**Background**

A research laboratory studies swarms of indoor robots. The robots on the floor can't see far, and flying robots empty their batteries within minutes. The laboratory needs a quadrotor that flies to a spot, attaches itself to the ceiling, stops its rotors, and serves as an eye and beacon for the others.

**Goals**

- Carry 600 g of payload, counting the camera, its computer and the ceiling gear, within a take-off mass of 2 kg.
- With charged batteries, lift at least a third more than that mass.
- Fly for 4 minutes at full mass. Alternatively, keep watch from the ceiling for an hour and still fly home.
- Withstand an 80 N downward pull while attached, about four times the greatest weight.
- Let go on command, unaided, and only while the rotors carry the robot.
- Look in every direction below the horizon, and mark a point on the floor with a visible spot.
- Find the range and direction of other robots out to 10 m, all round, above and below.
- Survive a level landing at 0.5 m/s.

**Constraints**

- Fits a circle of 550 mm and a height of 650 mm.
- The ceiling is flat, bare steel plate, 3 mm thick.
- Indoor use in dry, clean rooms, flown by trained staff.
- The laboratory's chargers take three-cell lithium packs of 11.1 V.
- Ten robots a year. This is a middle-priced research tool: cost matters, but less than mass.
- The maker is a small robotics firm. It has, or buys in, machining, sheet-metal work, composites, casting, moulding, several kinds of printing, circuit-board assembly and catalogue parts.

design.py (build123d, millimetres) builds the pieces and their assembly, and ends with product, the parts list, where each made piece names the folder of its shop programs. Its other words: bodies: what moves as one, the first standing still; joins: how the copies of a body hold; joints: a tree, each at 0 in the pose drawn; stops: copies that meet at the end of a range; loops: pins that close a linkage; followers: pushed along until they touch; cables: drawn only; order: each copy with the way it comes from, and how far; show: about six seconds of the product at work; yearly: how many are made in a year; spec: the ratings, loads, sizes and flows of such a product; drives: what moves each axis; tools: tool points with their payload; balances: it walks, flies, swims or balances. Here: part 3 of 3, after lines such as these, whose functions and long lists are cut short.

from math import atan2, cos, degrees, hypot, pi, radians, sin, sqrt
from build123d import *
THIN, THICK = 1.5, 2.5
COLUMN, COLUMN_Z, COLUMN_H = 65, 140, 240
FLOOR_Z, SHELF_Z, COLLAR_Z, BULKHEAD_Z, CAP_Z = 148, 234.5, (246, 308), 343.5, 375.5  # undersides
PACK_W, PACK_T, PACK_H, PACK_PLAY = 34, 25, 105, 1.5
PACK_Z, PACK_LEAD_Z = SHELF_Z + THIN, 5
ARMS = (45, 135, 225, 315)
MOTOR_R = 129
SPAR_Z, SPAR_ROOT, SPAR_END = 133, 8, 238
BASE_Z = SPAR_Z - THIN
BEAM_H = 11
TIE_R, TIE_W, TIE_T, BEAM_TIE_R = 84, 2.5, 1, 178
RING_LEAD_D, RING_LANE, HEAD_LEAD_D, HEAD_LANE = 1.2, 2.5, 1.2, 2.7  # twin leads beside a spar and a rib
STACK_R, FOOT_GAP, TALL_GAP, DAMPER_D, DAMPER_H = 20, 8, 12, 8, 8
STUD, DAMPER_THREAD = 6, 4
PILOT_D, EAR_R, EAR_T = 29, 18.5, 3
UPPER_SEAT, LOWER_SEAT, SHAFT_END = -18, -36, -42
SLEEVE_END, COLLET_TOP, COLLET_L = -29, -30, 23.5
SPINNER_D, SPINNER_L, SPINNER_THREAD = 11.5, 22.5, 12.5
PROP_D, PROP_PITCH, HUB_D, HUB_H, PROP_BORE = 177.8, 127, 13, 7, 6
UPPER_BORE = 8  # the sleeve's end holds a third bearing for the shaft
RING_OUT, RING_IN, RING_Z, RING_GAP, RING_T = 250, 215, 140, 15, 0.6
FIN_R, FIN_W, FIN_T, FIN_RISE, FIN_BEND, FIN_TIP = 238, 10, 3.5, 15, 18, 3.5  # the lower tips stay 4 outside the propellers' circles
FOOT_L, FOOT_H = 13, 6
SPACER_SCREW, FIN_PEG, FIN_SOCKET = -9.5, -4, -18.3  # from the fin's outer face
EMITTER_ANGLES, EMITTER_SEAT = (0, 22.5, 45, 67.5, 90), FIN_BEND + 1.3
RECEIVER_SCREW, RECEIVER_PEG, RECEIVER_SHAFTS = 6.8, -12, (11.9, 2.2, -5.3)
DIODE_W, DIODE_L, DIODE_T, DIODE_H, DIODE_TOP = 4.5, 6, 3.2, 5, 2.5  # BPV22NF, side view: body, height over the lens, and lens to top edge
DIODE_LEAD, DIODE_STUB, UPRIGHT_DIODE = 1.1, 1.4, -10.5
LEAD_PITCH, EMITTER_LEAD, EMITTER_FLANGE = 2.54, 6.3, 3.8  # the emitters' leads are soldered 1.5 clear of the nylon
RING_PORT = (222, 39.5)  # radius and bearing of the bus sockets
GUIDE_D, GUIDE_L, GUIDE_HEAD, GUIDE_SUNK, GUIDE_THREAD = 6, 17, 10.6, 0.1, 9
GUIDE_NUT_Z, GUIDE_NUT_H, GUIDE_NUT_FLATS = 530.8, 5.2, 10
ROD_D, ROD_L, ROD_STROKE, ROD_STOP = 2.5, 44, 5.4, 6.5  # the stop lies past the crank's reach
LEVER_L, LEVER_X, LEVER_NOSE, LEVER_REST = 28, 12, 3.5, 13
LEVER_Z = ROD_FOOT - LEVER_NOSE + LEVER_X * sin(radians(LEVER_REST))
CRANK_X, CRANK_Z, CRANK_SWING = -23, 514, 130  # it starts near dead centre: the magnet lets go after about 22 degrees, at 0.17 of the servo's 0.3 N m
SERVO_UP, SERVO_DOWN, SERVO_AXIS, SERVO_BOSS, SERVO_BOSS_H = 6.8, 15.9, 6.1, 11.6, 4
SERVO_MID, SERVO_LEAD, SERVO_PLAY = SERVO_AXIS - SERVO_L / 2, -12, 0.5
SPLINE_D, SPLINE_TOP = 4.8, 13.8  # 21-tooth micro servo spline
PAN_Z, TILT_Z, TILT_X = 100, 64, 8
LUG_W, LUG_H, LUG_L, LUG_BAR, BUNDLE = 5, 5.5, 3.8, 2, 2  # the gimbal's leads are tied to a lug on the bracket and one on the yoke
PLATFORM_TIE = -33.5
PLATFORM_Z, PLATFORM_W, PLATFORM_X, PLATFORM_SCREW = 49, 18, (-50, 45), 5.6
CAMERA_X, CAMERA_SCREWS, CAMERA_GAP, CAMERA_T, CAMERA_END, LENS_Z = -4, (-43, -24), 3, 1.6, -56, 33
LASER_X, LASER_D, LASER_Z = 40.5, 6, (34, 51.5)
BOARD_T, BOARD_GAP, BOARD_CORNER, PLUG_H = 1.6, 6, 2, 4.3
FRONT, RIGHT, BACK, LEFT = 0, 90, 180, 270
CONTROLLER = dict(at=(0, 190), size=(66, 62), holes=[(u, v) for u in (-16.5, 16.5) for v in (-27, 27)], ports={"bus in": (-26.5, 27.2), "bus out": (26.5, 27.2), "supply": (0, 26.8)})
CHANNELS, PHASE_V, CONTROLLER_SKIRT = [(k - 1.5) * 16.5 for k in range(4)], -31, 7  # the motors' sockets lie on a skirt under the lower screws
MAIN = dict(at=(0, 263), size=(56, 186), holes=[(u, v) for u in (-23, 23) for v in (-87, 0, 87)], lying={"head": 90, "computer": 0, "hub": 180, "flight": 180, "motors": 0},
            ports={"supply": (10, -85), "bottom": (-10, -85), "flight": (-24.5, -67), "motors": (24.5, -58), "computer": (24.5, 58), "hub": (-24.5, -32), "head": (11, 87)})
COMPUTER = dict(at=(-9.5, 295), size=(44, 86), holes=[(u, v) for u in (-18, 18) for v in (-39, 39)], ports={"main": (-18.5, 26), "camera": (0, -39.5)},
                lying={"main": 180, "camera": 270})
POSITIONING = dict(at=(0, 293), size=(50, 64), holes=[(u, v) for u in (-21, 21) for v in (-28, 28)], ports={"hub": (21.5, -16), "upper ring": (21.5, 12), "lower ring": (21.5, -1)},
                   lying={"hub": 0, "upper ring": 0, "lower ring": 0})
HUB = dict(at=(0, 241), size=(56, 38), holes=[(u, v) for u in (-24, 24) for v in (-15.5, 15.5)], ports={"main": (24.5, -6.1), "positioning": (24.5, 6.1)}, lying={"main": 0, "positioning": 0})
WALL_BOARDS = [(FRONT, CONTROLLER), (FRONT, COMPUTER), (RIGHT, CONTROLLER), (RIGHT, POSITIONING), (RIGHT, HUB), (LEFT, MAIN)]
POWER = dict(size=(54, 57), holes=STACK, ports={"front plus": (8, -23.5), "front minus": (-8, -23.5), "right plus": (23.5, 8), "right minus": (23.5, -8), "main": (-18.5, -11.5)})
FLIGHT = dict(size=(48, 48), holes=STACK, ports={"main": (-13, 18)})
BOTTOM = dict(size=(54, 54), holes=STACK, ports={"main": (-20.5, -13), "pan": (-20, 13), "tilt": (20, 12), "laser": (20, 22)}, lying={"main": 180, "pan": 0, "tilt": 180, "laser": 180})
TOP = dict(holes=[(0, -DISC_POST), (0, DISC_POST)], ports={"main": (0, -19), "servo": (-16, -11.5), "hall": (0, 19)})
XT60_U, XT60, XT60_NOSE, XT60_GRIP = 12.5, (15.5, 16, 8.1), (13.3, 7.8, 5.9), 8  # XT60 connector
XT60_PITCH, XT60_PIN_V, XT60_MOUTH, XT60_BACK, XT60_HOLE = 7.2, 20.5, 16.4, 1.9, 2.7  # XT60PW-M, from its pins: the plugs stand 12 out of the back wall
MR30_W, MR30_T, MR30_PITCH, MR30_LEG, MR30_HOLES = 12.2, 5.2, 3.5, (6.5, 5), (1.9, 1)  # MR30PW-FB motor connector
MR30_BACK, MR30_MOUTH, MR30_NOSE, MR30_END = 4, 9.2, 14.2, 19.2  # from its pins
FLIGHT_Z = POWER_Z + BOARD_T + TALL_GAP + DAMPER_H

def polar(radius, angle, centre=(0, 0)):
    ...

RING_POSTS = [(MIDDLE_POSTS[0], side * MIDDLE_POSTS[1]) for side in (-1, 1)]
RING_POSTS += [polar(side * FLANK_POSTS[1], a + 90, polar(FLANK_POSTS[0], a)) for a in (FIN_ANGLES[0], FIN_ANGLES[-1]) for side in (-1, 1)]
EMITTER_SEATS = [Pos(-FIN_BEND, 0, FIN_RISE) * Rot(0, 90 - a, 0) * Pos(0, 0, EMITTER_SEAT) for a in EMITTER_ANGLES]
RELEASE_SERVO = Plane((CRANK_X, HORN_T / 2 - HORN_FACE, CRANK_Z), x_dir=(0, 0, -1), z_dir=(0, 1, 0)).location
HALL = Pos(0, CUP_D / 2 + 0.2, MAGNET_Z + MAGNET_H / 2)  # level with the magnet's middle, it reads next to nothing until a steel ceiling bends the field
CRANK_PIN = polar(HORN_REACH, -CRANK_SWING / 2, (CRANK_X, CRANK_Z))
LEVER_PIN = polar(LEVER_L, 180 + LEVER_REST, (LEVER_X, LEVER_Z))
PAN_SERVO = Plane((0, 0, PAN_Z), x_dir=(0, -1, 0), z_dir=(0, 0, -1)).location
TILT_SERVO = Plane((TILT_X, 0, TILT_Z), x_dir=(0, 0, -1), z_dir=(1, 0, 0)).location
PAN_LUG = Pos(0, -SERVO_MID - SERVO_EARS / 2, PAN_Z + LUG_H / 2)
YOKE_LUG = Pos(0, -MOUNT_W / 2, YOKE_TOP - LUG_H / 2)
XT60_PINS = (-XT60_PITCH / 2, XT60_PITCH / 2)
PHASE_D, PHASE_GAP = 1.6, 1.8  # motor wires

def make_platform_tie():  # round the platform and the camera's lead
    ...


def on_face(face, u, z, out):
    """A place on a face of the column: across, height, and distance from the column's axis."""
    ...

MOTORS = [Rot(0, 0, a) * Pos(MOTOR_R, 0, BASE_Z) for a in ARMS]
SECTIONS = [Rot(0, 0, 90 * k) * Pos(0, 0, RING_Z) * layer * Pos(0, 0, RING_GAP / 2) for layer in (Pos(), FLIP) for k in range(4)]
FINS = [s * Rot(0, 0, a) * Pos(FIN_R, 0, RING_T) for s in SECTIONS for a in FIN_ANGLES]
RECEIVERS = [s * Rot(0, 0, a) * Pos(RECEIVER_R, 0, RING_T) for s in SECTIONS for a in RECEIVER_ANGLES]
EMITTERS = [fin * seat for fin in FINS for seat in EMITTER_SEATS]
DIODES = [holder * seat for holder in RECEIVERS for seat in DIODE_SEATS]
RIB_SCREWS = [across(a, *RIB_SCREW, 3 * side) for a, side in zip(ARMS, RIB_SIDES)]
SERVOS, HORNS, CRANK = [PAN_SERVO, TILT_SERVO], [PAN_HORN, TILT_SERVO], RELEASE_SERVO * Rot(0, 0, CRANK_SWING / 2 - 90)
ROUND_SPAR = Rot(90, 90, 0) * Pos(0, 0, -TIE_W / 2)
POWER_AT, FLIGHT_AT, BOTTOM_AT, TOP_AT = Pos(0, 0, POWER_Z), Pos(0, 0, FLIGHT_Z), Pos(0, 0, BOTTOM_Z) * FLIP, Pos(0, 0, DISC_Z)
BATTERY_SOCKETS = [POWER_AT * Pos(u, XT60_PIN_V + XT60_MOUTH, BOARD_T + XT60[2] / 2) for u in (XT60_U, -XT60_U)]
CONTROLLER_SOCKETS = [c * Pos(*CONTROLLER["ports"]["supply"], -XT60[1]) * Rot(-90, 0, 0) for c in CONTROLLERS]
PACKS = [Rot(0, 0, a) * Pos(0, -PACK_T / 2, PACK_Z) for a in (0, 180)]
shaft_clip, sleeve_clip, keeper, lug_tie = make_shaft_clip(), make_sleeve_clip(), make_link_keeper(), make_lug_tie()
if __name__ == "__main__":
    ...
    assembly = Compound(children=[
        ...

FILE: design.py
        *[place * Pos(0, (LUG_BAR - BUNDLE) / 2 - LUG_L, -TIE_W / 2) * lug_tie for place in (PAN_LUG, YOKE_LUG)],  # Lug tie
        Pos(PLATFORM_TIE, 0, PLATFORM_Z + (THIN + BUNDLE) / 2) * ROUND_SPAR * make_platform_tie(),  # Platform tie-1
    ])

# ---------------------------------------------------------------- the product

def named(name, first, last=None):
    return [f"{name}-{k}" for k in range(first, (last or first) + 1)]


def one(name, index):
    """The copy at an index of its list of places."""
    return f"{name}-{index + 1}"


def point(place, x=0, y=0, z=0):
    return [round(v, 2) for v in (place * Pos(x, y, z)).position]


def way(place, x=0, y=0, z=1):
    return [round(v, 5) for v in (place * Pos(x, y, z)).position - place.position]


def put(copies, direction=None, travel=15):
    copies = [copies] if isinstance(copies, str) else copies
    return {"put": copies, "from": list(direction), "travel": travel} if direction else {"put": copies}


def group(name, *steps):
    return {"group": name, "steps": list(steps)}


def made(name, material, finish):
    return {name: {"folder": name.lower().replace(" ", "_"), "material": material, "finish": finish}}


def bought(what, material, finish, grams, *threads):
    return {"bought": what, "material": material, "finish": finish, "grams": grams, **({"threads": list(threads)} if threads else {})}


def thread(male, d, pitch, start, end, at=(0, 0)):
    return {"male": male, "d": d, "pitch": pitch, "from": [*at, start], "to": [*at, end]}


def nylon(size, grams):
    return bought(size, "nylon", "white plastic", grams)


def servo(what, grams, case, output, horn):
    return {case: bought(what, "pa6, glass-filled", "black plastic", grams), horn: bought(what, "pom", "black plastic", 0.2),
            output: bought(what, "brass", "brass", 0.7, thread(False, 2, 0.4, SPLINE_TOP, SPLINE_TOP - 4))}


PLATES = ("Shelf", "Battery collar", "Column cap", "Front wall", "Right wall", "Back wall", "Left wall", "Arm flange", "Hoop rib", "Prong rib", "Release rod", "Camera platform")
STIFF_PLATES = ("Base plate", "Floor plate", "Arm spar", "Leg")  # layers at 0, 90 and 45 degrees to both sides
PRINTED = ("Ring block", "Crash joint", "Emitter fin", "Fin spacer", "Receiver holder", "Magnet holder", "Pan bracket", "Tilt yoke", "Horn bracket", "Idler bracket")
BOARDS = ("Ring section", "Motor controller", "Main board", "Computer board", "Positioning board", "Hub board", "Power board", "Flight computer", "Bottom board")
MOTOR = "contra-rotating brushless outrunner motor unit 2805, 1430 KV, 11.1 V, 2 x 9 A"
ADAPTER = "collet propeller adapter for a 3 mm shaft, M6, with spinner nut"
SERVO = "hobby servo micro 13 g, metal gears, 5 V, 0.18 N m, short horn"
STRONG_SERVO = "digital hobby servo micro 16 g, metal gears, 5 V, 0.3 N m, short horn"

pieces = {}
for names, material, finish in ((PLATES, "phenolic laminate", "#141416 plastic"), (PRINTED, "PA12", "#1c1c1f plastic"), (BOARDS, "FR4", "#15181a plastic"),
                                (["Top board"], "FR4", "#a9aca6 plastic"), (["Guide tube", "Rod cap"], "aluminium 6061-T6", "aluminium"), (["Release link"], "stainless steel 304", "stainless steel"),
                                (["Aerial"], "copper", "copper"), (["Release lever"], "aluminium 7075-T6", "black anodised"), (STIFF_PLATES, "carbon fibre", "#18191b plastic")):
    for name in names:
        pieces |= made(name, material, finish)
pieces["Guide tube"]["threads"] = [thread(True, GUIDE_D, 1, -GUIDE_L, GUIDE_THREAD - GUIDE_L)]
# Machine screws in metal threads, and the guide tube in its nut, are set with thread-locker where they have no lock nut.
# The sleeve's and the propeller nut's threads are left-handed, so that the drive tightens them; they are listed without their hand
pieces |= {
    "Motor mount": bought(MOTOR, "aluminium", "black anodised", 8, *[thread(False, 2.5, 0.45, 0, -EAR_T, polar(EAR_R, a)) for a in ARMS]),
    "Motor stator": bought(MOTOR, "copper on silicon steel", "copper", 11.5),
    "Motor bell": bought(MOTOR, "aluminium, steel and magnets", "#17434f paint", 10.5),
    "Motor shaft": bought(MOTOR, "steel", "steel", 4),
    "Motor sleeve": bought(MOTOR, "aluminium", "aluminium", 1.8, thread(True, UPPER_BORE, 0.75, UPPER_SEAT - HUB_H + 2, SLEEVE_END)),
    "Shaft bearing": bought(MOTOR, "steel", "steel", 0.3),
    "Sleeve bearing": bought(MOTOR, "steel", "steel", 0.4),
    **{name: bought(MOTOR, "steel", "steel", 0.03) for name in ("Shaft clip", "Sleeve clip")},
    "Collet": bought(ADAPTER, "aluminium", "aluminium", 1.6, thread(True, PROP_BORE, 1, LOWER_SEAT - HUB_H + 2, COLLET_TOP - COLLET_L)),
    "Cone washer": bought(ADAPTER, "aluminium", "aluminium", 0.9),
    "Spinner": bought(ADAPTER, "aluminium", "aluminium", 3.5, thread(False, PROP_BORE, 1, 0, -SPINNER_THREAD)),
    "Upper propeller": bought("thin electric propeller 7 x 5, anticlockwise", "pa6, glass-filled", "#77786f plastic", 6),
    "Lower propeller": bought("thin electric propeller 7 x 5, clockwise", "pa6, glass-filled", "#77786f plastic", 6),
    "Propeller nut": bought("thin hexagon nut M8 x 0.75, left-hand thread", "aluminium", "aluminium", 0.6, thread(False, UPPER_BORE, 0.75, 0, 3)),
    **servo(SERVO, 12.3, "Servo case", "Servo output", "Servo horn"),
    **servo(STRONG_SERVO, 15.1, "Release servo case", "Release servo output", "Release horn"),
    "Emitter": bought("infrared LED 3 mm, 950 nm, 1.35 V 100 mA, half angle 25 degrees", "epoxy", "#39435c plastic", 0.1),
    "Photodiode": bought("PIN photodiode BPV22NF, side view, with lens and daylight filter, half angle 60 degrees", "epoxy", "black plastic", 0.15),
    "Magnet": bought("countersunk ring magnet 20 x 6.5 x 5, neodymium N52, pull 80 N", "neodymium magnet", "nickel", 10),
    "Hall sensor": bought("linear Hall sensor SS49E, 5 V", "epoxy", "black plastic", 0.1),
    "Camera": bought("colour CMOS USB camera module with M12 lens, 5 V 0.7 W", "FR4 and plastic", "black plastic", 9),
    "Laser": bought("laser pointer module 6 mm, class 2, 650 nm, under 1 mW, 5 V", "brass", "#4a4638 paint", 2),
    "Sonar": bought("ultrasonic ranger module LV-MaxSonar-EZ, 42 kHz, 0.15 to 6.4 m, 5 V 3 mA, pulse-width output", "FR4 and plastic", "black plastic", 4.3),
    "USB socket": bought("USB type A socket, right angle, Molex 67643", "steel", "nickel", 1.5),
    "Radio stick": bought("USB WLAN stick without case, 5 V 1.2 W", "FR4 and steel", "#8b9184 plastic", 6),
    "Battery": bought("lithium polymer flight pack 3S, 11.1 V, 2.8 Ah, 20 C, with balance lead", "lithium polymer", "#202228 plastic", 215),
    "Battery socket": bought("XT60PW-M board socket, right angle, 30 A, 60 A peak", "pa6 and brass", "black plastic", 4),
    "Controller socket": bought("XT60-M board socket, upright, 30 A, 60 A peak", "pa6 and brass", "black plastic", 3.2),
    **{name: bought("XT60 cable plug, 30 A, 60 A peak", "pa6 and brass", "black plastic", 3.5) for name in ("Battery plug", "Controller plug")},
    "Motor socket": bought("MR30PW-FB board socket, three poles, right angle, 15 A", "pa6 and brass", "black plastic", 1.6),
    "Motor plug": bought("MR30-M cable plug, three poles, 15 A", "pa6 and brass", "black plastic", 1.3),
    "Pull ribbon": bought("woven pull ribbon 12 x 195, self-adhesive in the middle", "fabric", "black fabric", 0.5),
    "Link keeper": bought("crimp sleeve for 1.5 mm wire, 2.6 x 2", "brass", "nickel", 0.06),
    "Battery strap": bought("hook-and-loop strap 16 x 250", "fabric", "black fabric", 2),
    **{name: bought("cable tie 2.5 x 100", "nylon", "black plastic", 0.1) for name in ("Cable tie", "Spar tie", "Arch tie", "Rib tie", "Lug tie", "Platform tie")},
    "Damper": bought("silicone vibration damper 8 x 8, M3 male-female", "silicone", "black rubber", 1, thread(True, 3, 0.5, 0, -STUD), thread(False, 3, 0.5, DAMPER_H, DAMPER_H - DAMPER_THREAD)),
    "Root post": bought("hexagon standoff M3 x 15, female-female, aluminium", "aluminium", "black anodised", 0.8, thread(False, 3, 0.5, 0, FLOOR_Z - SPAR_Z)),
    "Short stud": bought("male-female hexagon standoff M3 x 8 + 6, aluminium", "aluminium", "black anodised", 0.55, thread(True, 3, 0.5, 0, -STUD), thread(False, 3, 0.5, FOOT_GAP, FOOT_GAP - STUD)),
    "Tall stud": bought("male-female hexagon standoff M3 x 12 + 6, aluminium", "aluminium", "black anodised", 0.8, thread(True, 3, 0.5, 0, -STUD), thread(False, 3, 0.5, TALL_GAP, TALL_GAP - STUD - 1)),
    "Board post": bought("hexagon standoff M2.5 x 6, female-female, aluminium", "aluminium", "black anodised", 0.27, thread(False, 2.5, 0.45, 0, BOARD_GAP)),
    "Ring post": bought("hexagon standoff M2.5 x 15, female-female, nylon", "nylon", "black plastic", 0.3, thread(False, 2.5, 0.45, 0, RING_GAP)),
    "Camera spacer": bought("hexagon standoff M2 x 3, female-female, nylon", "nylon", "black plastic", 0.04, thread(False, 2, 0.4, 0, CAMERA_GAP)),
    "Joint screw": nylon("ISO7045 M3x20", 0.22), "Joint nut": nylon("ISO4032 M3", 0.05),  # they shear in a crash
    "Ring post screw": nylon("ISO7045 M2.5x6", 0.07),
    **{name: bought("ISO7045 M2.5x4", "aluminium", "black anodised", 0.15) for name in ("Wall screw", "Board screw")},  # no steel near the magnetometer

    **{name: {"bought": size, "finish": "blackened steel"} for size, names in {
        "TAPPING 2x6": ("Fin screw", "Spacer screw", "Section screw", "Receiver screw", "Top board screw", "Platform screw"), "TAPPING 2x8": ["Servo screw"], "TAPPING 2x10": ("Block screw", "Rib screw"),
        "ISO7045 M2x4": ["Crank screw"], "ISO7045 M2x6": ["Horn screw"], "ISO7045 M2x10": ("Leg screw", "Camera screw"), "ISO10511 M2": ("Leg nut", "Camera nut"),
        "ISO7045 M2.5x5": ["Motor screw"], "ISO7045 M3x5": ["Stack screw"], "ISO7045 M3x8": ["Bracket screw"], "ISO4032 M6": ["Guide nut"], "ISO2338 2x6": ["Lever pin"]}.items() for name in names},
}

# The sleeve, on the lower bell, carries the upper propeller; the shaft, on the upper bell, the lower one.
CORNERS = ("back right", "back left", "front left", "front right")
bodies, joints, drives = {"frame": ["Base plate-1"]}, [], []
for k, (corner, place) in enumerate(zip(CORNERS, MOTORS)):
    for level, end, sense, parts in (("upper", 2 * k + 1, 1, ("Motor sleeve", "Sleeve clip", "Upper propeller", "Propeller nut")),
                                     ("lower", 2 * k, -1, ("Motor shaft", "Shaft clip", "Collet", "Cone washer", "Lower propeller", "Spinner"))):
        rotor = f"{corner} {level} rotor"
        bodies[rotor] = [one("Motor bell", end), *[one(part, k) for part in parts]]
        joints.append({"name": rotor, "type": "hinge", "on": "frame", "moves": rotor, "at": point(place), "axis": [0, 0, sense]})
        drives.append({"joint": rotor, "by": [one("Motor stator", end), one("Motor bell", end)], "rated": 0.043, "peak": 0.06, "speed": 66000})  # 6.5 A, 9 A, 11,000 rpm
    bodies[f"{corner} upper rotor"].append(one("Shaft bearing", 3 * k + 2))
ROTORS = [joint["name"] for joint in joints]
bodies |= {
    "crank": ["Release servo output-1", "Release horn-1", "Crank screw-1"],
    "link": ["Release link-1", *named("Link keeper", 1, 2)],
    "lever": ["Release lever-1"],
    "rod": ["Release rod-1", *named("Rod cap", 1, 2)],
    "yoke": ["Servo output-1", "Servo horn-1", "Horn screw-1", "Tilt yoke-1", "Lug tie-2", "Servo case-2", *named("Servo screw", 5, 6)],
    "camera": ["Servo output-2", "Servo horn-2", "Horn screw-2", "Horn bracket-1", "Idler bracket-1", "Camera platform-1", *named("Platform screw", 1, 4), "Camera-1", "Laser-1", "Platform tie-1",
               *named("Camera spacer", 1, 2), *named("Camera screw", 1, 2), *named("Camera nut", 1, 2)],
}
joints += [  # half a turn of pan and half a turn of tilt show the camera all 360 degrees below the robot
    {"name": "pan", "type": "hinge", "on": "frame", "moves": "yoke", "at": [0, 0, PAN_Z - SERVO_UP - 2], "axis": [0, 0, 1], "range": [-90, 90]},
    {"name": "tilt", "type": "hinge", "on": "yoke", "moves": "camera", "at": [TILT_X + SERVO_UP + 2, 0, TILT_Z], "axis": [1, 0, 0], "range": [-90, 90]},
    {"name": "release", "type": "hinge", "on": "frame", "moves": "crank", "at": point(RELEASE_SERVO, z=SERVO_UP + 2), "axis": [0, -1, 0], "range": [0, CRANK_SWING]},
    {"name": "link", "type": "hinge", "on": "crank", "moves": "link", "at": [CRANK_PIN[0], 0, CRANK_PIN[1]], "axis": [0, 1, 0]},
    {"name": "lever", "type": "hinge", "on": "frame", "moves": "lever", "at": [LEVER_X, 0, LEVER_Z], "axis": [0, 1, 0]},
    {"name": "rod", "type": "slide", "on": "frame", "moves": "rod", "at": [0, 0, GUIDE_NUT_Z], "axis": [0, 0, 1], "range": [0, ROD_STOP]},
]
drives += [{"joint": joint, "by": [one("Servo case", k), one("Servo output", k)], "rated": 0.06, "peak": 0.18, "speed": 600} for k, joint in enumerate(("pan", "tilt"))]
drives.append({"joint": "release", "by": ["Release servo case-1", "Release servo output-1"], "rated": 0.1, "peak": 0.3, "speed": 375})

WALLS = ("Front wall-1", "Right wall-1", "Left wall-1")
joins = [[shelf, wall, "glue"] for shelf in ("Floor plate-1", *named("Shelf", 1, 2), *named("Battery collar", 1, 2), "Column cap-1") for wall in WALLS]
joins += [["Back wall-1", other, "glue"] for other in ("Floor plate-1", "Column cap-1", *WALLS[1:])] + [[WALLS[0], other, "glue"] for other in WALLS[1:]]
joins += [[one("Arm spar", k), other, "glue"] for k in range(4) for other in (one("Arm flange", k), "Base plate-1", "Floor plate-1")]
joins += [[one("Cable tie", k), one("Arm flange", k), "tie"] for k in range(4)] + [[tie, "Arm spar-1", "tie"] for tie in ("Spar tie-1", "Arch tie-1")] + [["Rib tie-1", "Hoop rib-2", "tie"]]
joins += [[rib, "Column cap-1", "glue"] for rib in named("Hoop rib", 1, 2) + named("Prong rib", 1, 2)]
joins += [[one("Emitter", k), one("Emitter fin", k // 5), "glue"] for k in range(len(EMITTERS))]
joins += [[one("Photodiode", k), one("Receiver holder", k // 3), "glue"] for k in range(len(DIODES))]
joins += [[one("Collet", k), one("Motor shaft", k), "clamp"] for k in range(4)]  # the spinner nut draws the slit taper shut; no screw crosses the slit
# The plugs and the radio stick are held by their sprung contacts and pull out by hand
joins += [[one("Battery socket", k), other, how] for k in range(2) for other, how in (("Power board-1", "solder"), (one("Battery plug", k), "press"))]
joins += [[one("Controller socket", k), other, how] for k in range(2) for other, how in ((one("Motor controller", k), "solder"), (one("Controller plug", k), "press"))]
joins += [[one("Motor socket", k), other, how] for k in range(8) for other, how in ((one("Motor controller", k // 4), "solder"), (one("Motor plug", k), "press"))]
joins += [["Battery strap-1", other, "tie"] for other in ("Front wall-1", *named("Battery", 1, 2))] + [["Pull ribbon-1", "Battery-1", "glue"]]
joins += [["Lug tie-1", "Pan bracket-1", "tie"], ["Lug tie-2", "Tilt yoke-1", "tie"], ["Platform tie-1", "Camera platform-1", "tie"]]
joins += [[keeper, "Release link-1", "crimp"] for keeper in named("Link keeper", 1, 2)]
joins += [[cap, "Release rod-1", "glue"] for cap in named("Rod cap", 1, 2)]
joins += [["USB socket-1", "Computer board-1", "solder"], ["Aerial-1", "Main board-1", "solder"], ["Radio stick-1", "USB socket-1", "press"], ["Sonar-1", "Bottom board-1", "solder"],
          ["Hall sensor-1", "Magnet holder-1", "glue"], ["Lever pin-1", "Magnet holder-1", "glue"], ["Laser-1", "Camera platform-1", "glue"]]

# Order of assembly
ABOVE, BELOW = (0, 0, 1), (0, 0, -1)
order = [put("Base plate-1")]
for k in range(4):
    order += [group(f"arm {k + 1}", put(one("Arm flange", k)), put(one("Arm spar", k), ABOVE)), put(f"@arm {k + 1}", ABOVE)]
order += [put(named("Root post", 1, 4), ABOVE), put(named("Short stud", 5, 8), BELOW), put("Floor plate-1", ABOVE), put(named("Short stud", 1, 4), ABOVE),
          group("power", put("Power board-1"), put(named("Battery socket", 1, 2), ABOVE)), put("@power", ABOVE),
          put(named("Tall stud", 1, 4), ABOVE), put(named("Damper", 1, 4), ABOVE), put("Flight computer-1", ABOVE), put(named("Stack screw", 1, 4), ABOVE)]


def servo_steps(k):
    """A camera servo sideways into its frame, its two screws, and its horn."""
    out = way(SERVOS[k])
    return [put([one("Servo case", k), one("Servo output", k)], way(SERVOS[k], 0, -1, 0), 25), put(named("Servo screw", 2 * k + 3, 2 * k + 4), out), put(one("Servo horn", k), out, 4)]


RIBS = ("Hoop rib-1", "Prong rib-1", "Hoop rib-2", "Prong rib-2")
order += [group(
    "head", put("Magnet holder-1"), put("Guide nut-1", (0, 1, 0)), put("Magnet-1", ABOVE), put("Guide tube-1", ABOVE, 25), put("Hall sensor-1", (0, 1, 0)),
    group("rod", put("Release rod-1"), put("Rod cap-1", ABOVE)), put("@rod", ABOVE, 50), put("Rod cap-2", BELOW),
    put("Release lever-1", BELOW), put("Lever pin-1", (0, 1, 0)), put("Top board-1", BELOW), put(named("Top board screw", 1, 2), BELOW),
    put(RIBS[0], (*polar(1, ARMS[0]), 0), 30), put("Rib screw-1", way(RIB_SCREWS[0])), put("Column cap-1", (*polar(-1, ARMS[0]), 0), 45),
    *[step for k in (1, 2, 3) for step in (put(RIBS[k], (*polar(1, ARMS[k]), 0), 45), put(one("Rib screw", k), way(RIB_SCREWS[k])))],
    put(["Release servo case-1", "Release servo output-1"], (-1, 0, 0), 20), put(named("Servo screw", 1, 2), (0, -1, 0)),
    group("crank", put("Release horn-1"), put("Release link-1", (0, 1, 0), 5), put("Link keeper-1", (0, -1, 0), 3)),
    put("@crank", (0, 1, 0), 5), put("Crank screw-1", (0, 1, 0)), put("Link keeper-2", (0, -1, 0), 3))]

POST_OWNERS = [k for k, (_, board) in enumerate(WALL_BOARDS) for _ in board["holes"]]
OUTWARD = {face: way(on_face(face, 0, 0, 0)) for face in (FRONT, RIGHT, BACK, LEFT)}
for face, wall in zip((FRONT, RIGHT, LEFT), WALLS):
    posts = [k for k, owner in enumerate(POST_OWNERS) if WALL_BOARDS[owner][0] == face]
    order.append(group(wall[:-2].lower(), put(wall), put([one("Board post", k) for k in posts], OUTWARD[face]), put([one("Wall screw", k) for k in posts], [-v for v in OUTWARD[face]])))
# Three walls are bonded to the floor and to each other in a square jig. Each plate then slides in from the back and lies on three points; the back wall shuts them in.
order += [put("@left wall", OUTWARD[LEFT]), put("@right wall", OUTWARD[RIGHT]), put("@front wall", OUTWARD[FRONT]),
          *[put(plate, OUTWARD[BACK], 70) for plate in ("Shelf-1", "Battery collar-1", "Battery collar-2", "Shelf-2", "@head")], put("Back wall-1", OUTWARD[BACK], 20),
          group("computer", put("Computer board-1"), put("USB socket-1", OUTWARD[FRONT])), group("main", put("Main board-1"), put("Aerial-1", OUTWARD[LEFT]))]
for k, face in enumerate((FRONT, RIGHT)):  # the supply lead is drawn out through the wall's window and plugged in outside
    inward = [-v for v in OUTWARD[face]]
    order.append(group(f"controller {k + 1}", put(one("Motor controller", k)), put(named("Motor socket", 4 * k + 1, 4 * k + 4), OUTWARD[face]),
                       put(one("Controller socket", k), inward), put(one("Controller plug", k), inward)))
for k, board in enumerate(("@controller 1", "@computer", "@controller 2", "Positioning board-1", "Hub board-1", "@main")):
    out = OUTWARD[WALL_BOARDS[k][0]]
    order += [put(board, out, 30), put([one("Board screw", n) for n, owner in enumerate(POST_OWNERS) if owner == k], out)]
order += [put("Radio stick-1", (1, 0, 0)), group("bottom", put("Bottom board-1"), put("Sonar-1", BELOW)), put("@bottom", BELOW), put(named("Stack screw", 5, 6), BELOW)]
for k, place in enumerate(MOTORS):
    unit = [one(part, k) for part in ("Motor mount", "Motor shaft", "Motor sleeve", "Shaft clip", "Sleeve clip")] + named("Shaft bearing", 3 * k + 1, 3 * k + 3)
    unit += [one(part, n) for part in ("Motor stator", "Motor bell", "Sleeve bearing") for n in (2 * k, 2 * k + 1)]
    order += [put(unit, BELOW, 25), put(named("Motor screw", 4 * k + 1, 4 * k + 4), ABOVE), {"put": [one("Cable tie", k)], "in_place": "tied"},
              put(one("Ring block", k), way(place, 1, 0, 0), 35), put(one("Block screw", k), way(place, 0, -1, 0))]
order.append(put(named("Motor plug", 1, 8), BELOW, 6))
for k, place in enumerate(FINS):
    order.append(group(f"fin {k + 1}", put(one("Emitter fin", k)), *[put(one("Emitter", n), way(EMITTERS[n]), 8) for n in range(5 * k, 5 * k + 5)]))
for k, place in enumerate(RECEIVERS):
    order.append(group(f"receiver {k + 1}", put(one("Receiver holder", k)), *[put(one("Photodiode", n), way(place), 15) for n in range(3 * k, 3 * k + 3)]))
for k, place in enumerate(SECTIONS):  # what is offered from below gets its screw before the next piece comes
    steps = [put(one("Ring section", k))]
    for n in (2 * k, 2 * k + 1):
        steps += [put(f"@receiver {n + 1}", way(place), 8), put(one("Receiver screw", n), way(place, z=-1))]
    ties = [("Fin spacer", "Spacer screw", n) for n in range(4 * k, 4 * k + 4)] + [("Ring post", "Ring post screw", n) for n in range(len(RING_POSTS) * k, len(RING_POSTS) * (k + 1))]
    if k < 4:  # an upper section brings the spacers and posts with it
        steps += [step for tie, screw, n in ties for step in (put(one(tie, n), BELOW), put(one(screw, n), ABOVE))]
    order += [group(f"section {k + 1}", *steps), put(f"@section {k + 1}", way(place), 20), put(named("Section screw", 2 * k + 1, 2 * k + 2), way(place))]
    if k >= 4:
        order.append(put([one(screw, n) for _, screw, n in ties], BELOW))
for k, place in enumerate(FINS):
    order += [put(f"@fin {k + 1}", way(place), 10), put(one("Fin screw", k), way(place, 1, 0, 0))]
for k, place in enumerate(MOTORS):
    left, right = way(place, 0, 1, 0), way(place, 0, -1, 0)
    order += [group(f"leg {k + 1}", put(one("Crash joint", k)), put(one("Leg", k), BELOW, 20), put(named("Leg screw", 2 * k + 1, 2 * k + 2), right), put(named("Leg nut", 2 * k + 1, 2 * k + 2), left),
                    *[put([one("Joint nut", 4 * k + n) for n in (first, first + 2)], side) for first, side in enumerate((right, left))]),
              put(f"@leg {k + 1}", BELOW), put(named("Joint screw", 4 * k + 1, 4 * k + 4), ABOVE, 25)]
order += [put("Pan bracket-1", BELOW), put(named("Bracket screw", 1, 2), BELOW), *servo_steps(0), put("Tilt yoke-1", BELOW), put("Horn screw-1", BELOW, 8),
          *servo_steps(1), put("Horn bracket-1", (1, 0, 0)), put("Horn screw-2", (1, 0, 0)), put("Idler bracket-1", (-1, 0, 0)),
          put("Camera platform-1", BELOW), put(named("Platform screw", 1, 4), BELOW), put("Laser-1", BELOW, 20),
          group("camera", put("Camera-1"), *[step for k in range(2) for step in (put(one("Camera spacer", k), ABOVE), put(one("Camera screw", k), BELOW))]),
          put("@camera", BELOW), put(named("Camera nut", 1, 2), ABOVE),
          {"put": ["Spar tie-1", "Arch tie-1", "Rib tie-1", *named("Lug tie", 1, 2), "Platform tie-1"], "in_place": "tied"},
          group("inner pack", put("Battery-1"), put("Pull ribbon-1", OUTWARD[FRONT], 85)), put("@inner pack", OUTWARD[BACK], 65), put("Battery-2", OUTWARD[BACK], 60),
          {"put": ["Battery strap-1"], "in_place": "threaded"}, put(named("Battery plug", 1, 2), OUTWARD[BACK]),
          put(named("Upper propeller", 1, 4), BELOW, 30), put(named("Propeller nut", 1, 4), BELOW, 20), put(named("Collet", 1, 4), BELOW), put(named("Cone washer", 1, 4), BELOW, 25),
          put(named("Lower propeller", 1, 4), BELOW, 20), put(named("Spinner", 1, 4), BELOW)]

# Supply rails
#   FRONT, RIGHT   one 3S pack each, 11.1 V (9 to 12.6), 26 A at the greatest take-off mass and 36 A at full throttle: XT60 plug, 40 A fuse on the power board,
#          thin-wall 2.5 mm2 leads and an XT60 plug to that side's motor controller. The packs are not in parallel, so neither can charge the other.
#          Flight packs carry no protection board: each controller reads its pack's voltage, and the lower one calls the landing at 9.9 V.
#   VSYS   both packs through a Schottky diode each and a 6.3 A fuse, 3.6 A at most, on three 2 A contacts a pole of a seven-way plug that fits nowhere else. On the main board it feeds:
#   +5VF   a converter of its own for the main processor, its radio and the flight computer (0.25 A), which flies on when a branch's fuse blows
#   +5V    a converter behind a 1 A fuse: computer, radio stick, camera, speech, top and bottom boards (1 A)
#   +5VS   a 3 A converter behind a 2.5 A fuse: pan and tilt (0.8 A each when stalled) and the laser, on 2 A JST ZE contacts
#   +5VR   +5VS through a switch: the release servo (1.2 A when stalled), on 2 A JST ZE contacts
#   VRING  behind a 2 A fuse: hub, positioning board and, behind a 1 A fuse for each layer, the ring (10 W, 1.1 A)
# Stop circuit
#   ARM    from the main processor through the arming switch to both motor controllers and the +5VS converter. When the switch, the radio kill command,
#          the watchdog or a broken wire takes it away, the eight motor processors are held in reset, all bridges open, and the servos and the laser are dead.
#   THRUST from the flight computer, high only while the rotors carry the robot: it closes the switch to +5VR, so that a perched robot can't let go.
#   The battery plugs, outside the back wall, are the main switch.
# Loads
#   front motors     four channels of Motor controller-1, each with a shunt that trips it at 15 A, an MR30 plug and three phase wires along the arm (6.5 A, 9 A peak)
#   back motors      four channels of Motor controller-2, likewise; the back left arm's wires cross under the base plate
#   release servo, Hall sensor, ceiling lamp    top board, by the lead up the hoop
#   pan servo, tilt servo, laser, sonar         bottom board; the servos' leads are cut to length and crimped to ZE plugs
#   camera           USB from the computer board's camera socket, taut down behind the front controller
#   gimbal's leads   tilt, laser and camera are tied to the pan bracket and to the yoke, with a loop of 37 between; one that reached a blade would be 61 long
#   gyroscopes, accelerometers   on the flight computer; magnetometer: on the main board's upper end, clear of magnet and motor leads
#   emitters         five in series on each fin, plugged to a 93 mA current sink on its section: a preamplifier each
#   ring sections    VRING, CAN bus and the emitters' common 455 kHz carrier from the positioning board, on five cores looped from section to section
BLACK, RED, GREY = "black rubber", "#8e1f1a rubber", "#7c7c78 rubber"
BOARD_FACE = COLUMN / 2 + BOARD_GAP + BOARD_T
LOOP_OUT = BOARD_FACE + PLUG_H + 5.5


def course(corners):
    """A corner is a point on the frame, or (body, point). Gives all as (body, point), and the legs between them."""
    corners = [(c[0], Vector(*c[1])) if isinstance(c[0], str) else ("frame", Vector(*c)) for c in corners]
    return corners, [b - a for (_, a), (_, b) in zip(corners, corners[1:])]


def cable(d, finish, *corners):
    """A cable through corners, which are rounded."""
    corners, legs = course(corners)
    through = [(*corners[0], legs[0])]
    for k, ((body, at), before, after) in enumerate(zip(corners[1:], legs, legs[1:])):
        room = min(before.length * (0.95 if k == 0 else 0.48), after.length * (0.95 if k == len(legs) - 2 else 0.48))
        cut = min(room, 5 * d)
        through += [(body, at - before.normalized() * cut, before), (body, at + after.normalized() * cut, after)]
    through.append((*corners[-1], legs[-1]))
    return {"d": d, "finish": finish, "through": [[body, [round(v, 2) for v in at], [round(v, 3) for v in heading.normalized()]] for body, at, heading in through]}


def twin(d, *corners):
    """A flat lead of two bundles side by side: supply and return, each with its share of the signal cores."""
    corners, legs = course(corners)
    headings = [leg.normalized() for leg in legs]
    side = headings[0].cross(Vector(0, 0, 1) if abs(headings[0].Z) < 0.9 else Vector(0, 1, 0)).normalized() * d / 2
    offsets = [side]
    for before, after in zip(headings, headings[1:]):
        lean = side.dot(after) / (1 + before.dot(after))
        offsets.append(side - before * lean)
        side -= (before + after) * lean
    return [cable(d, BLACK, *[(body, tuple(at + offset * hand)) for (body, at), offset in zip(corners, [*offsets, side])]) for hand in (1, -1)]


def beside(face, u, z, out):
    return point(on_face(face, u, z, out))


def wall_plug(face, board, port, out=LOOP_OUT, reach=13):
    """Out of a socket on one of the column's boards."""
    u, z = (a + b for a, b in zip(board["at"], board["ports"][port]))
    if port in board.get("lying", ()):
        return [beside(face, *polar(r, board["lying"][port], (u, z)), BOARD_FACE + PLUG_H / 2) for r in (2.5, reach)]
    return [beside(face, u, z, BOARD_FACE + PLUG_H), beside(face, u, z, out)]


def deck_plug(place, board, port, rise, start=PLUG_H, under=False):
    """Out of a socket on a level board, or under it."""
    if port in board.get("lying", ()):
        return [point(place, *polar(r, board["lying"][port], board["ports"][port]), -PLUG_H / 2 if under else BOARD_T + PLUG_H / 2) for r in (2.5, rise)]
    return [point(place, *board["ports"][port], BOARD_T + start), point(place, *board["ports"][port], BOARD_T + start + rise)]


def on_arm(angle, r, t, z):
    return point(Rot(0, 0, angle), r, t, z)


def over_lugs(x):
    """Down through the tie on the pan bracket, round the loop that lets it pan, and through the tie on the yoke."""
    upper, lower = (Vector(*point(lug, x, -LUG_L - BUNDLE / 2)) for lug in (PAN_LUG, YOKE_LUG))
    bight = (upper + lower) / 2 + Vector(0, -13, 0)
    return [tuple(upper + (0, 0, 7)), tuple(upper - (0, 0, 4.5)), tuple(bight + (0, 0, 4)), tuple(bight - (0, 0, 4)), ("yoke", tuple(lower + (0, 0, 4.5))), ("yoke", tuple(lower - (0, 0, 7)))]


cables = []
for pack, socket_place in zip(PACKS, BATTERY_SOCKETS):  # battery leads, down the back
    x, y, z = point(pack, PACK_W / 2 + 2.5, 0, PACK_LEAD_Z)
    for pole, finish in ((1, RED), (-1, BLACK)):
        end = point(socket_place, pole * XT60_PITCH / 2, XT60_GRIP)
        cables.append(cable(3, finish, (x, y + 4, z + 1.7 * pole), (x, 46 + 1.7 * pole, z + 1.7 * pole), (end[0], end[1] + 11, 205), (end[0], end[1] + 11, end[2]), end))
for face, name, socket_place in zip((FRONT, RIGHT), ("front", "right"), CONTROLLER_SOCKETS):  # power board to the motor controllers, inside the column
    for u, pole, finish in zip(XT60_PINS, ("minus", "plus"), (BLACK, RED)):
        end = point(socket_place, u, XT60_GRIP)
        cables.append(cable(3, finish, *deck_plug(POWER_AT, POWER, f"{name} {pole}", 7, 0), beside(face, 2 * u, FLIGHT_Z - 4, 27.5), beside(face, 2 * u, FLIGHT_Z + 12, 27.5),
                            beside(face, u, FLIGHT_Z + 19, 6), beside(face, u, end[2], 6), end))
WIRE_Z = BASE_Z - PHASE_D / 2 - 0.3
for face, half, arm in ((FRONT, -1, 225), (FRONT, 1, 315), (RIGHT, 1, 45), (RIGHT, -1, 135)):  # six phase wires to each motor unit
    pins = sorted((u + k * MR30_PITCH for u in CHANNELS if u * half > 0 for k in (-1, 0, 1)), key=abs)
    for k, u in enumerate(pins):
        lane, z, out = (k - 2.5) * PHASE_GAP * half, CONTROLLER["at"][1] + PHASE_V - MR30_END, BOARD_FACE + MR30_T / 2
        start = [beside(face, u, z, out), beside(face, u, WIRE_Z - 2 if arm == 135 else 121 + k, out)]
        lead_in = [on_arm(arm, -38, lane, WIRE_Z - 1.2), on_arm(arm, 45, lane, WIRE_Z - 1.2)] if arm == 135 else [on_arm(arm, 60, lane, WIRE_Z - 5)]
        cables.append(cable(PHASE_D, (RED, BLACK, GREY)[k % 3], *start, *lead_in, on_arm(arm, 74, lane, WIRE_Z), on_arm(arm, MOTOR_R - sqrt((PILOT_D / 2) ** 2 - lane ** 2), lane, WIRE_Z)))
cables += [
    *twin(1.2, *deck_plug(POWER_AT, POWER, "main", 8), beside(LEFT, 5, 166, 34), beside(LEFT, 8, 165, LOOP_OUT + 2), *wall_plug(LEFT, MAIN, "supply", LOOP_OUT + 2)[::-1]),
    *twin(1.2, *wall_plug(LEFT, MAIN, "flight"), beside(BACK, 15, 196, 38), *deck_plug(FLIGHT_AT, FLIGHT, "main", 14)[::-1]),
    *twin(1.2, *wall_plug(LEFT, MAIN, "motors"), beside(FRONT, -39, 210, LOOP_OUT), *wall_plug(FRONT, CONTROLLER, "bus in")[::-1]),
    *twin(1.2, *wall_plug(FRONT, CONTROLLER, "bus out"), beside(FRONT, 47, 212, 47), *wall_plug(RIGHT, CONTROLLER, "bus in")[::-1]),
    *twin(1.2, wall_plug(LEFT, MAIN, "computer")[0], *wall_plug(FRONT, COMPUTER, "main", reach=15)[::-1]),
    *twin(1.2, *wall_plug(LEFT, MAIN, "hub"), beside(BACK, 0, 230, 35), *wall_plug(RIGHT, HUB, "main")[::-1]),
    *twin(1.2, *wall_plug(RIGHT, HUB, "positioning"), *wall_plug(RIGHT, POSITIONING, "hub")[::-1]),
    *twin(1.2, *wall_plug(LEFT, MAIN, "bottom"), beside(LEFT, -10, 158, LOOP_OUT - 1), beside(LEFT, -13, 142, 40), *deck_plug(BOTTOM_AT, BOTTOM, "main", 18, under=True)[::-1]),
    *twin(HEAD_LEAD_D, *wall_plug(LEFT, MAIN, "head"), beside(LEFT, 14, 385, 36), on_arm(ARMS[2], 27, 5, 390), *[on_arm(ARMS[2], r, HEAD_LANE, z) for r, z in ((25, 408), (37, 430), (43.5, 454), (43.5, 478), (36, 498))],
          *deck_plug(TOP_AT, TOP, "main", 7)[::-1]),
    *twin(0.8, *deck_plug(TOP_AT, TOP, "servo", 7), (-31, -12, 500), (-31, -22, 503), point(RELEASE_SERVO, SERVO_AXIS + 5.5, 0, SERVO_LEAD), point(RELEASE_SERVO, SERVO_AXIS, 0, SERVO_LEAD)),
    *twin(0.8, *deck_plug(TOP_AT, TOP, "hall", 22), point(HALL, 0, 0.9, -14), point(HALL, 0, 0.9, -5.5)),
    *twin(0.8, *deck_plug(BOTTOM_AT, BOTTOM, "pan", 14), point(PAN_SERVO, SERVO_AXIS + 5, 0, SERVO_LEAD), point(PAN_SERVO, SERVO_AXIS, 0, SERVO_LEAD)),
    *twin(0.8, *deck_plug(BOTTOM_AT, BOTTOM, "tilt", 17), *over_lugs(0.3), ("yoke", (-4, -7.5, 68)), ("yoke", (-4, -7.5, 53)),
          *[("yoke", point(TILT_SERVO, SERVO_AXIS + drop, 0, SERVO_LEAD)) for drop in (5, 0)]),
    *twin(0.8, *deck_plug(BOTTOM_AT, BOTTOM, "laser", 14), *over_lugs(1.6), ("yoke", (22, -11, 75)), ("yoke", (33, -3, 68)), ("camera", (LASER_X, 0, 58)), ("camera", (LASER_X, 0, LASER_Z[1]))),
    cable(1.8, BLACK, *wall_plug(FRONT, COMPUTER, "camera"), beside(FRONT, -12.3, 226, 33.6), beside(FRONT, -12.3, 119, 33.6), *over_lugs(-1.6), ("yoke", (-17, -9, 68)),
          ("camera", (-21, -5, 51.5)), ("camera", (PLATFORM_X[0] - 0.5, -4.5, 51.5))),
]


def ring_plug(section, side):
    """Out of a section's bus socket, toward the ring's middle."""
    return [point(SECTIONS[section], *polar(RING_PORT[0] - r, side * RING_PORT[1]), -2.2) for r in (3, 16)]


for layer, port, hand in ((0, "upper ring", 1), (4, "lower ring", -1)):
    lane = -hand * RING_LANE
    first = layer + (hand < 0)
    cables.extend(twin(RING_LEAD_D, *wall_plug(RIGHT, POSITIONING, port), beside(RIGHT, 42 + 1.5 * hand, 280, 36 + 2 * hand), beside(RIGHT, 41 + 1.5 * hand, 228, 36 + 2 * hand), on_arm(ARMS[0], 51, lane, 153),
                        on_arm(ARMS[0], 70, lane, 142), on_arm(ARMS[0], 98, lane, 143), on_arm(ARMS[0], MOTOR_R - 15, lane, 163), on_arm(ARMS[0], MOTOR_R + 15, lane, 163), on_arm(ARMS[0], 162, lane, 140), on_arm(ARMS[0], 186, lane, 140),
                        *ring_plug(first, 1)[::-1]))
    for k in (1, 2, 3):  # loops over or under the spars
        cables.extend(twin(RING_LEAD_D, *ring_plug(layer + k, hand), on_arm(ARMS[k], 203, 0, RING_Z + hand * (BEAM_H / 2 + 2.5)), *ring_plug(layer + (k + 1) % 4, -hand)[::-1]))
for place in FINS:  # five emitters in series, lead to lead, and the return down the fin's channel
    anodes, cathodes = ([point(place * seat, side * LEAD_PITCH / 2, 0, -EMITTER_LEAD) for seat in EMITTER_SEATS] for side in (1, -1))
    feed, back = ([point(place, x, y, z) for x, z in ((FIN_SOCKET, PLUG_H), (FIN_SOCKET, FOOT_H + 3), (-FIN_T - 1.5, FOOT_H + 3))] for y in (-0.6, 0.6))
    channel = [point(place * seat, 0, 1.4, FIN_BEND - FIN_T - EMITTER_SEAT) for seat in EMITTER_SEATS]
    cables += [cable(0.4, BLACK, *run) for run in ([*feed, anodes[0]], *zip(cathodes, anodes[1:]), [*back, *channel, cathodes[-1]])]
for k, seat in enumerate(DIODES):
    cables += [cable(0.4, BLACK, point(RECEIVERS[k // 3], RECEIVER_SHAFTS[k % 3], y), point(seat, DIODE_L - DIODE_TOP + DIODE_STUB - 0.4, y, DIODE_LEAD)) for y in (-LEAD_PITCH / 2, LEAD_PITCH / 2)]

product = {
    "name": "Ceiling-attaching swarm quadrotor",
    "yearly": 10,
    "pieces": pieces,
    "bodies": bodies,
    "joins": joins,
    "joints": joints,
    "loops": [{"between": ["link", "lever"], "at": [LEVER_PIN[0], 0, LEVER_PIN[1]], "axis": [0, 1, 0]}],
    "followers": [{"joint": "rod", "between": ["Rod cap-2", "Release lever-1"], "toward": -1}],
    "stops": [{"joint": "rod", "at": 0, "between": ["Rod cap-1", "Guide tube-1"]}, {"joint": "rod", "at": ROD_STOP, "between": ["Rod cap-2", "Magnet holder-1"]}],
    "drives": drives,
    "tools": [{"on": "Base plate-1", "at": [0, 0, BASE_Z], "payload_kg": 0.6}, {"on": "Camera-1", "at": [CAMERA_X, 0, LENS_Z], "payload_kg": 0.02}],
    "balances": True,
    "cables": cables,
    "order": order,
    "show": [{"move": {"pan": 70, "tilt": -60}, "seconds": 1}, {"move": {"pan": -70, "tilt": 60}, "seconds": 1.5},
             {"move": {"pan": 0, "tilt": 0, **{rotor: 720 for rotor in ROTORS}}, "seconds": 1.2, "steady": True},
             {"move": {"release": CRANK_SWING, **{rotor: 1800 for rotor in ROTORS}}, "seconds": 1.2, "steady": True},
             {"move": {"release": 0, **{rotor: 2880 for rotor in ROTORS}}, "seconds": 1.2, "steady": True}],
    "spec": {
        "size": [2 * RING_OUT, 2 * RING_OUT, 540],
        "grams": 1650,
        "volts": 11.1,
        "watts": 580,  # at the greatest take-off mass; 800 at full throttle
        "work": [{"drive": "release", "by": "motor", "out": "rod", "travel": ROD_STROKE, "newtons": 80, "rated": 300}],
        "loads": [{"on": mount, "newtons": 7.4, "way": [0, 0, 1]} for mount in named("Motor mount", 1, 4)] + [{"on": "Magnet-1", "newtons": 80, "way": [0, 0, 1]}],
    },
}
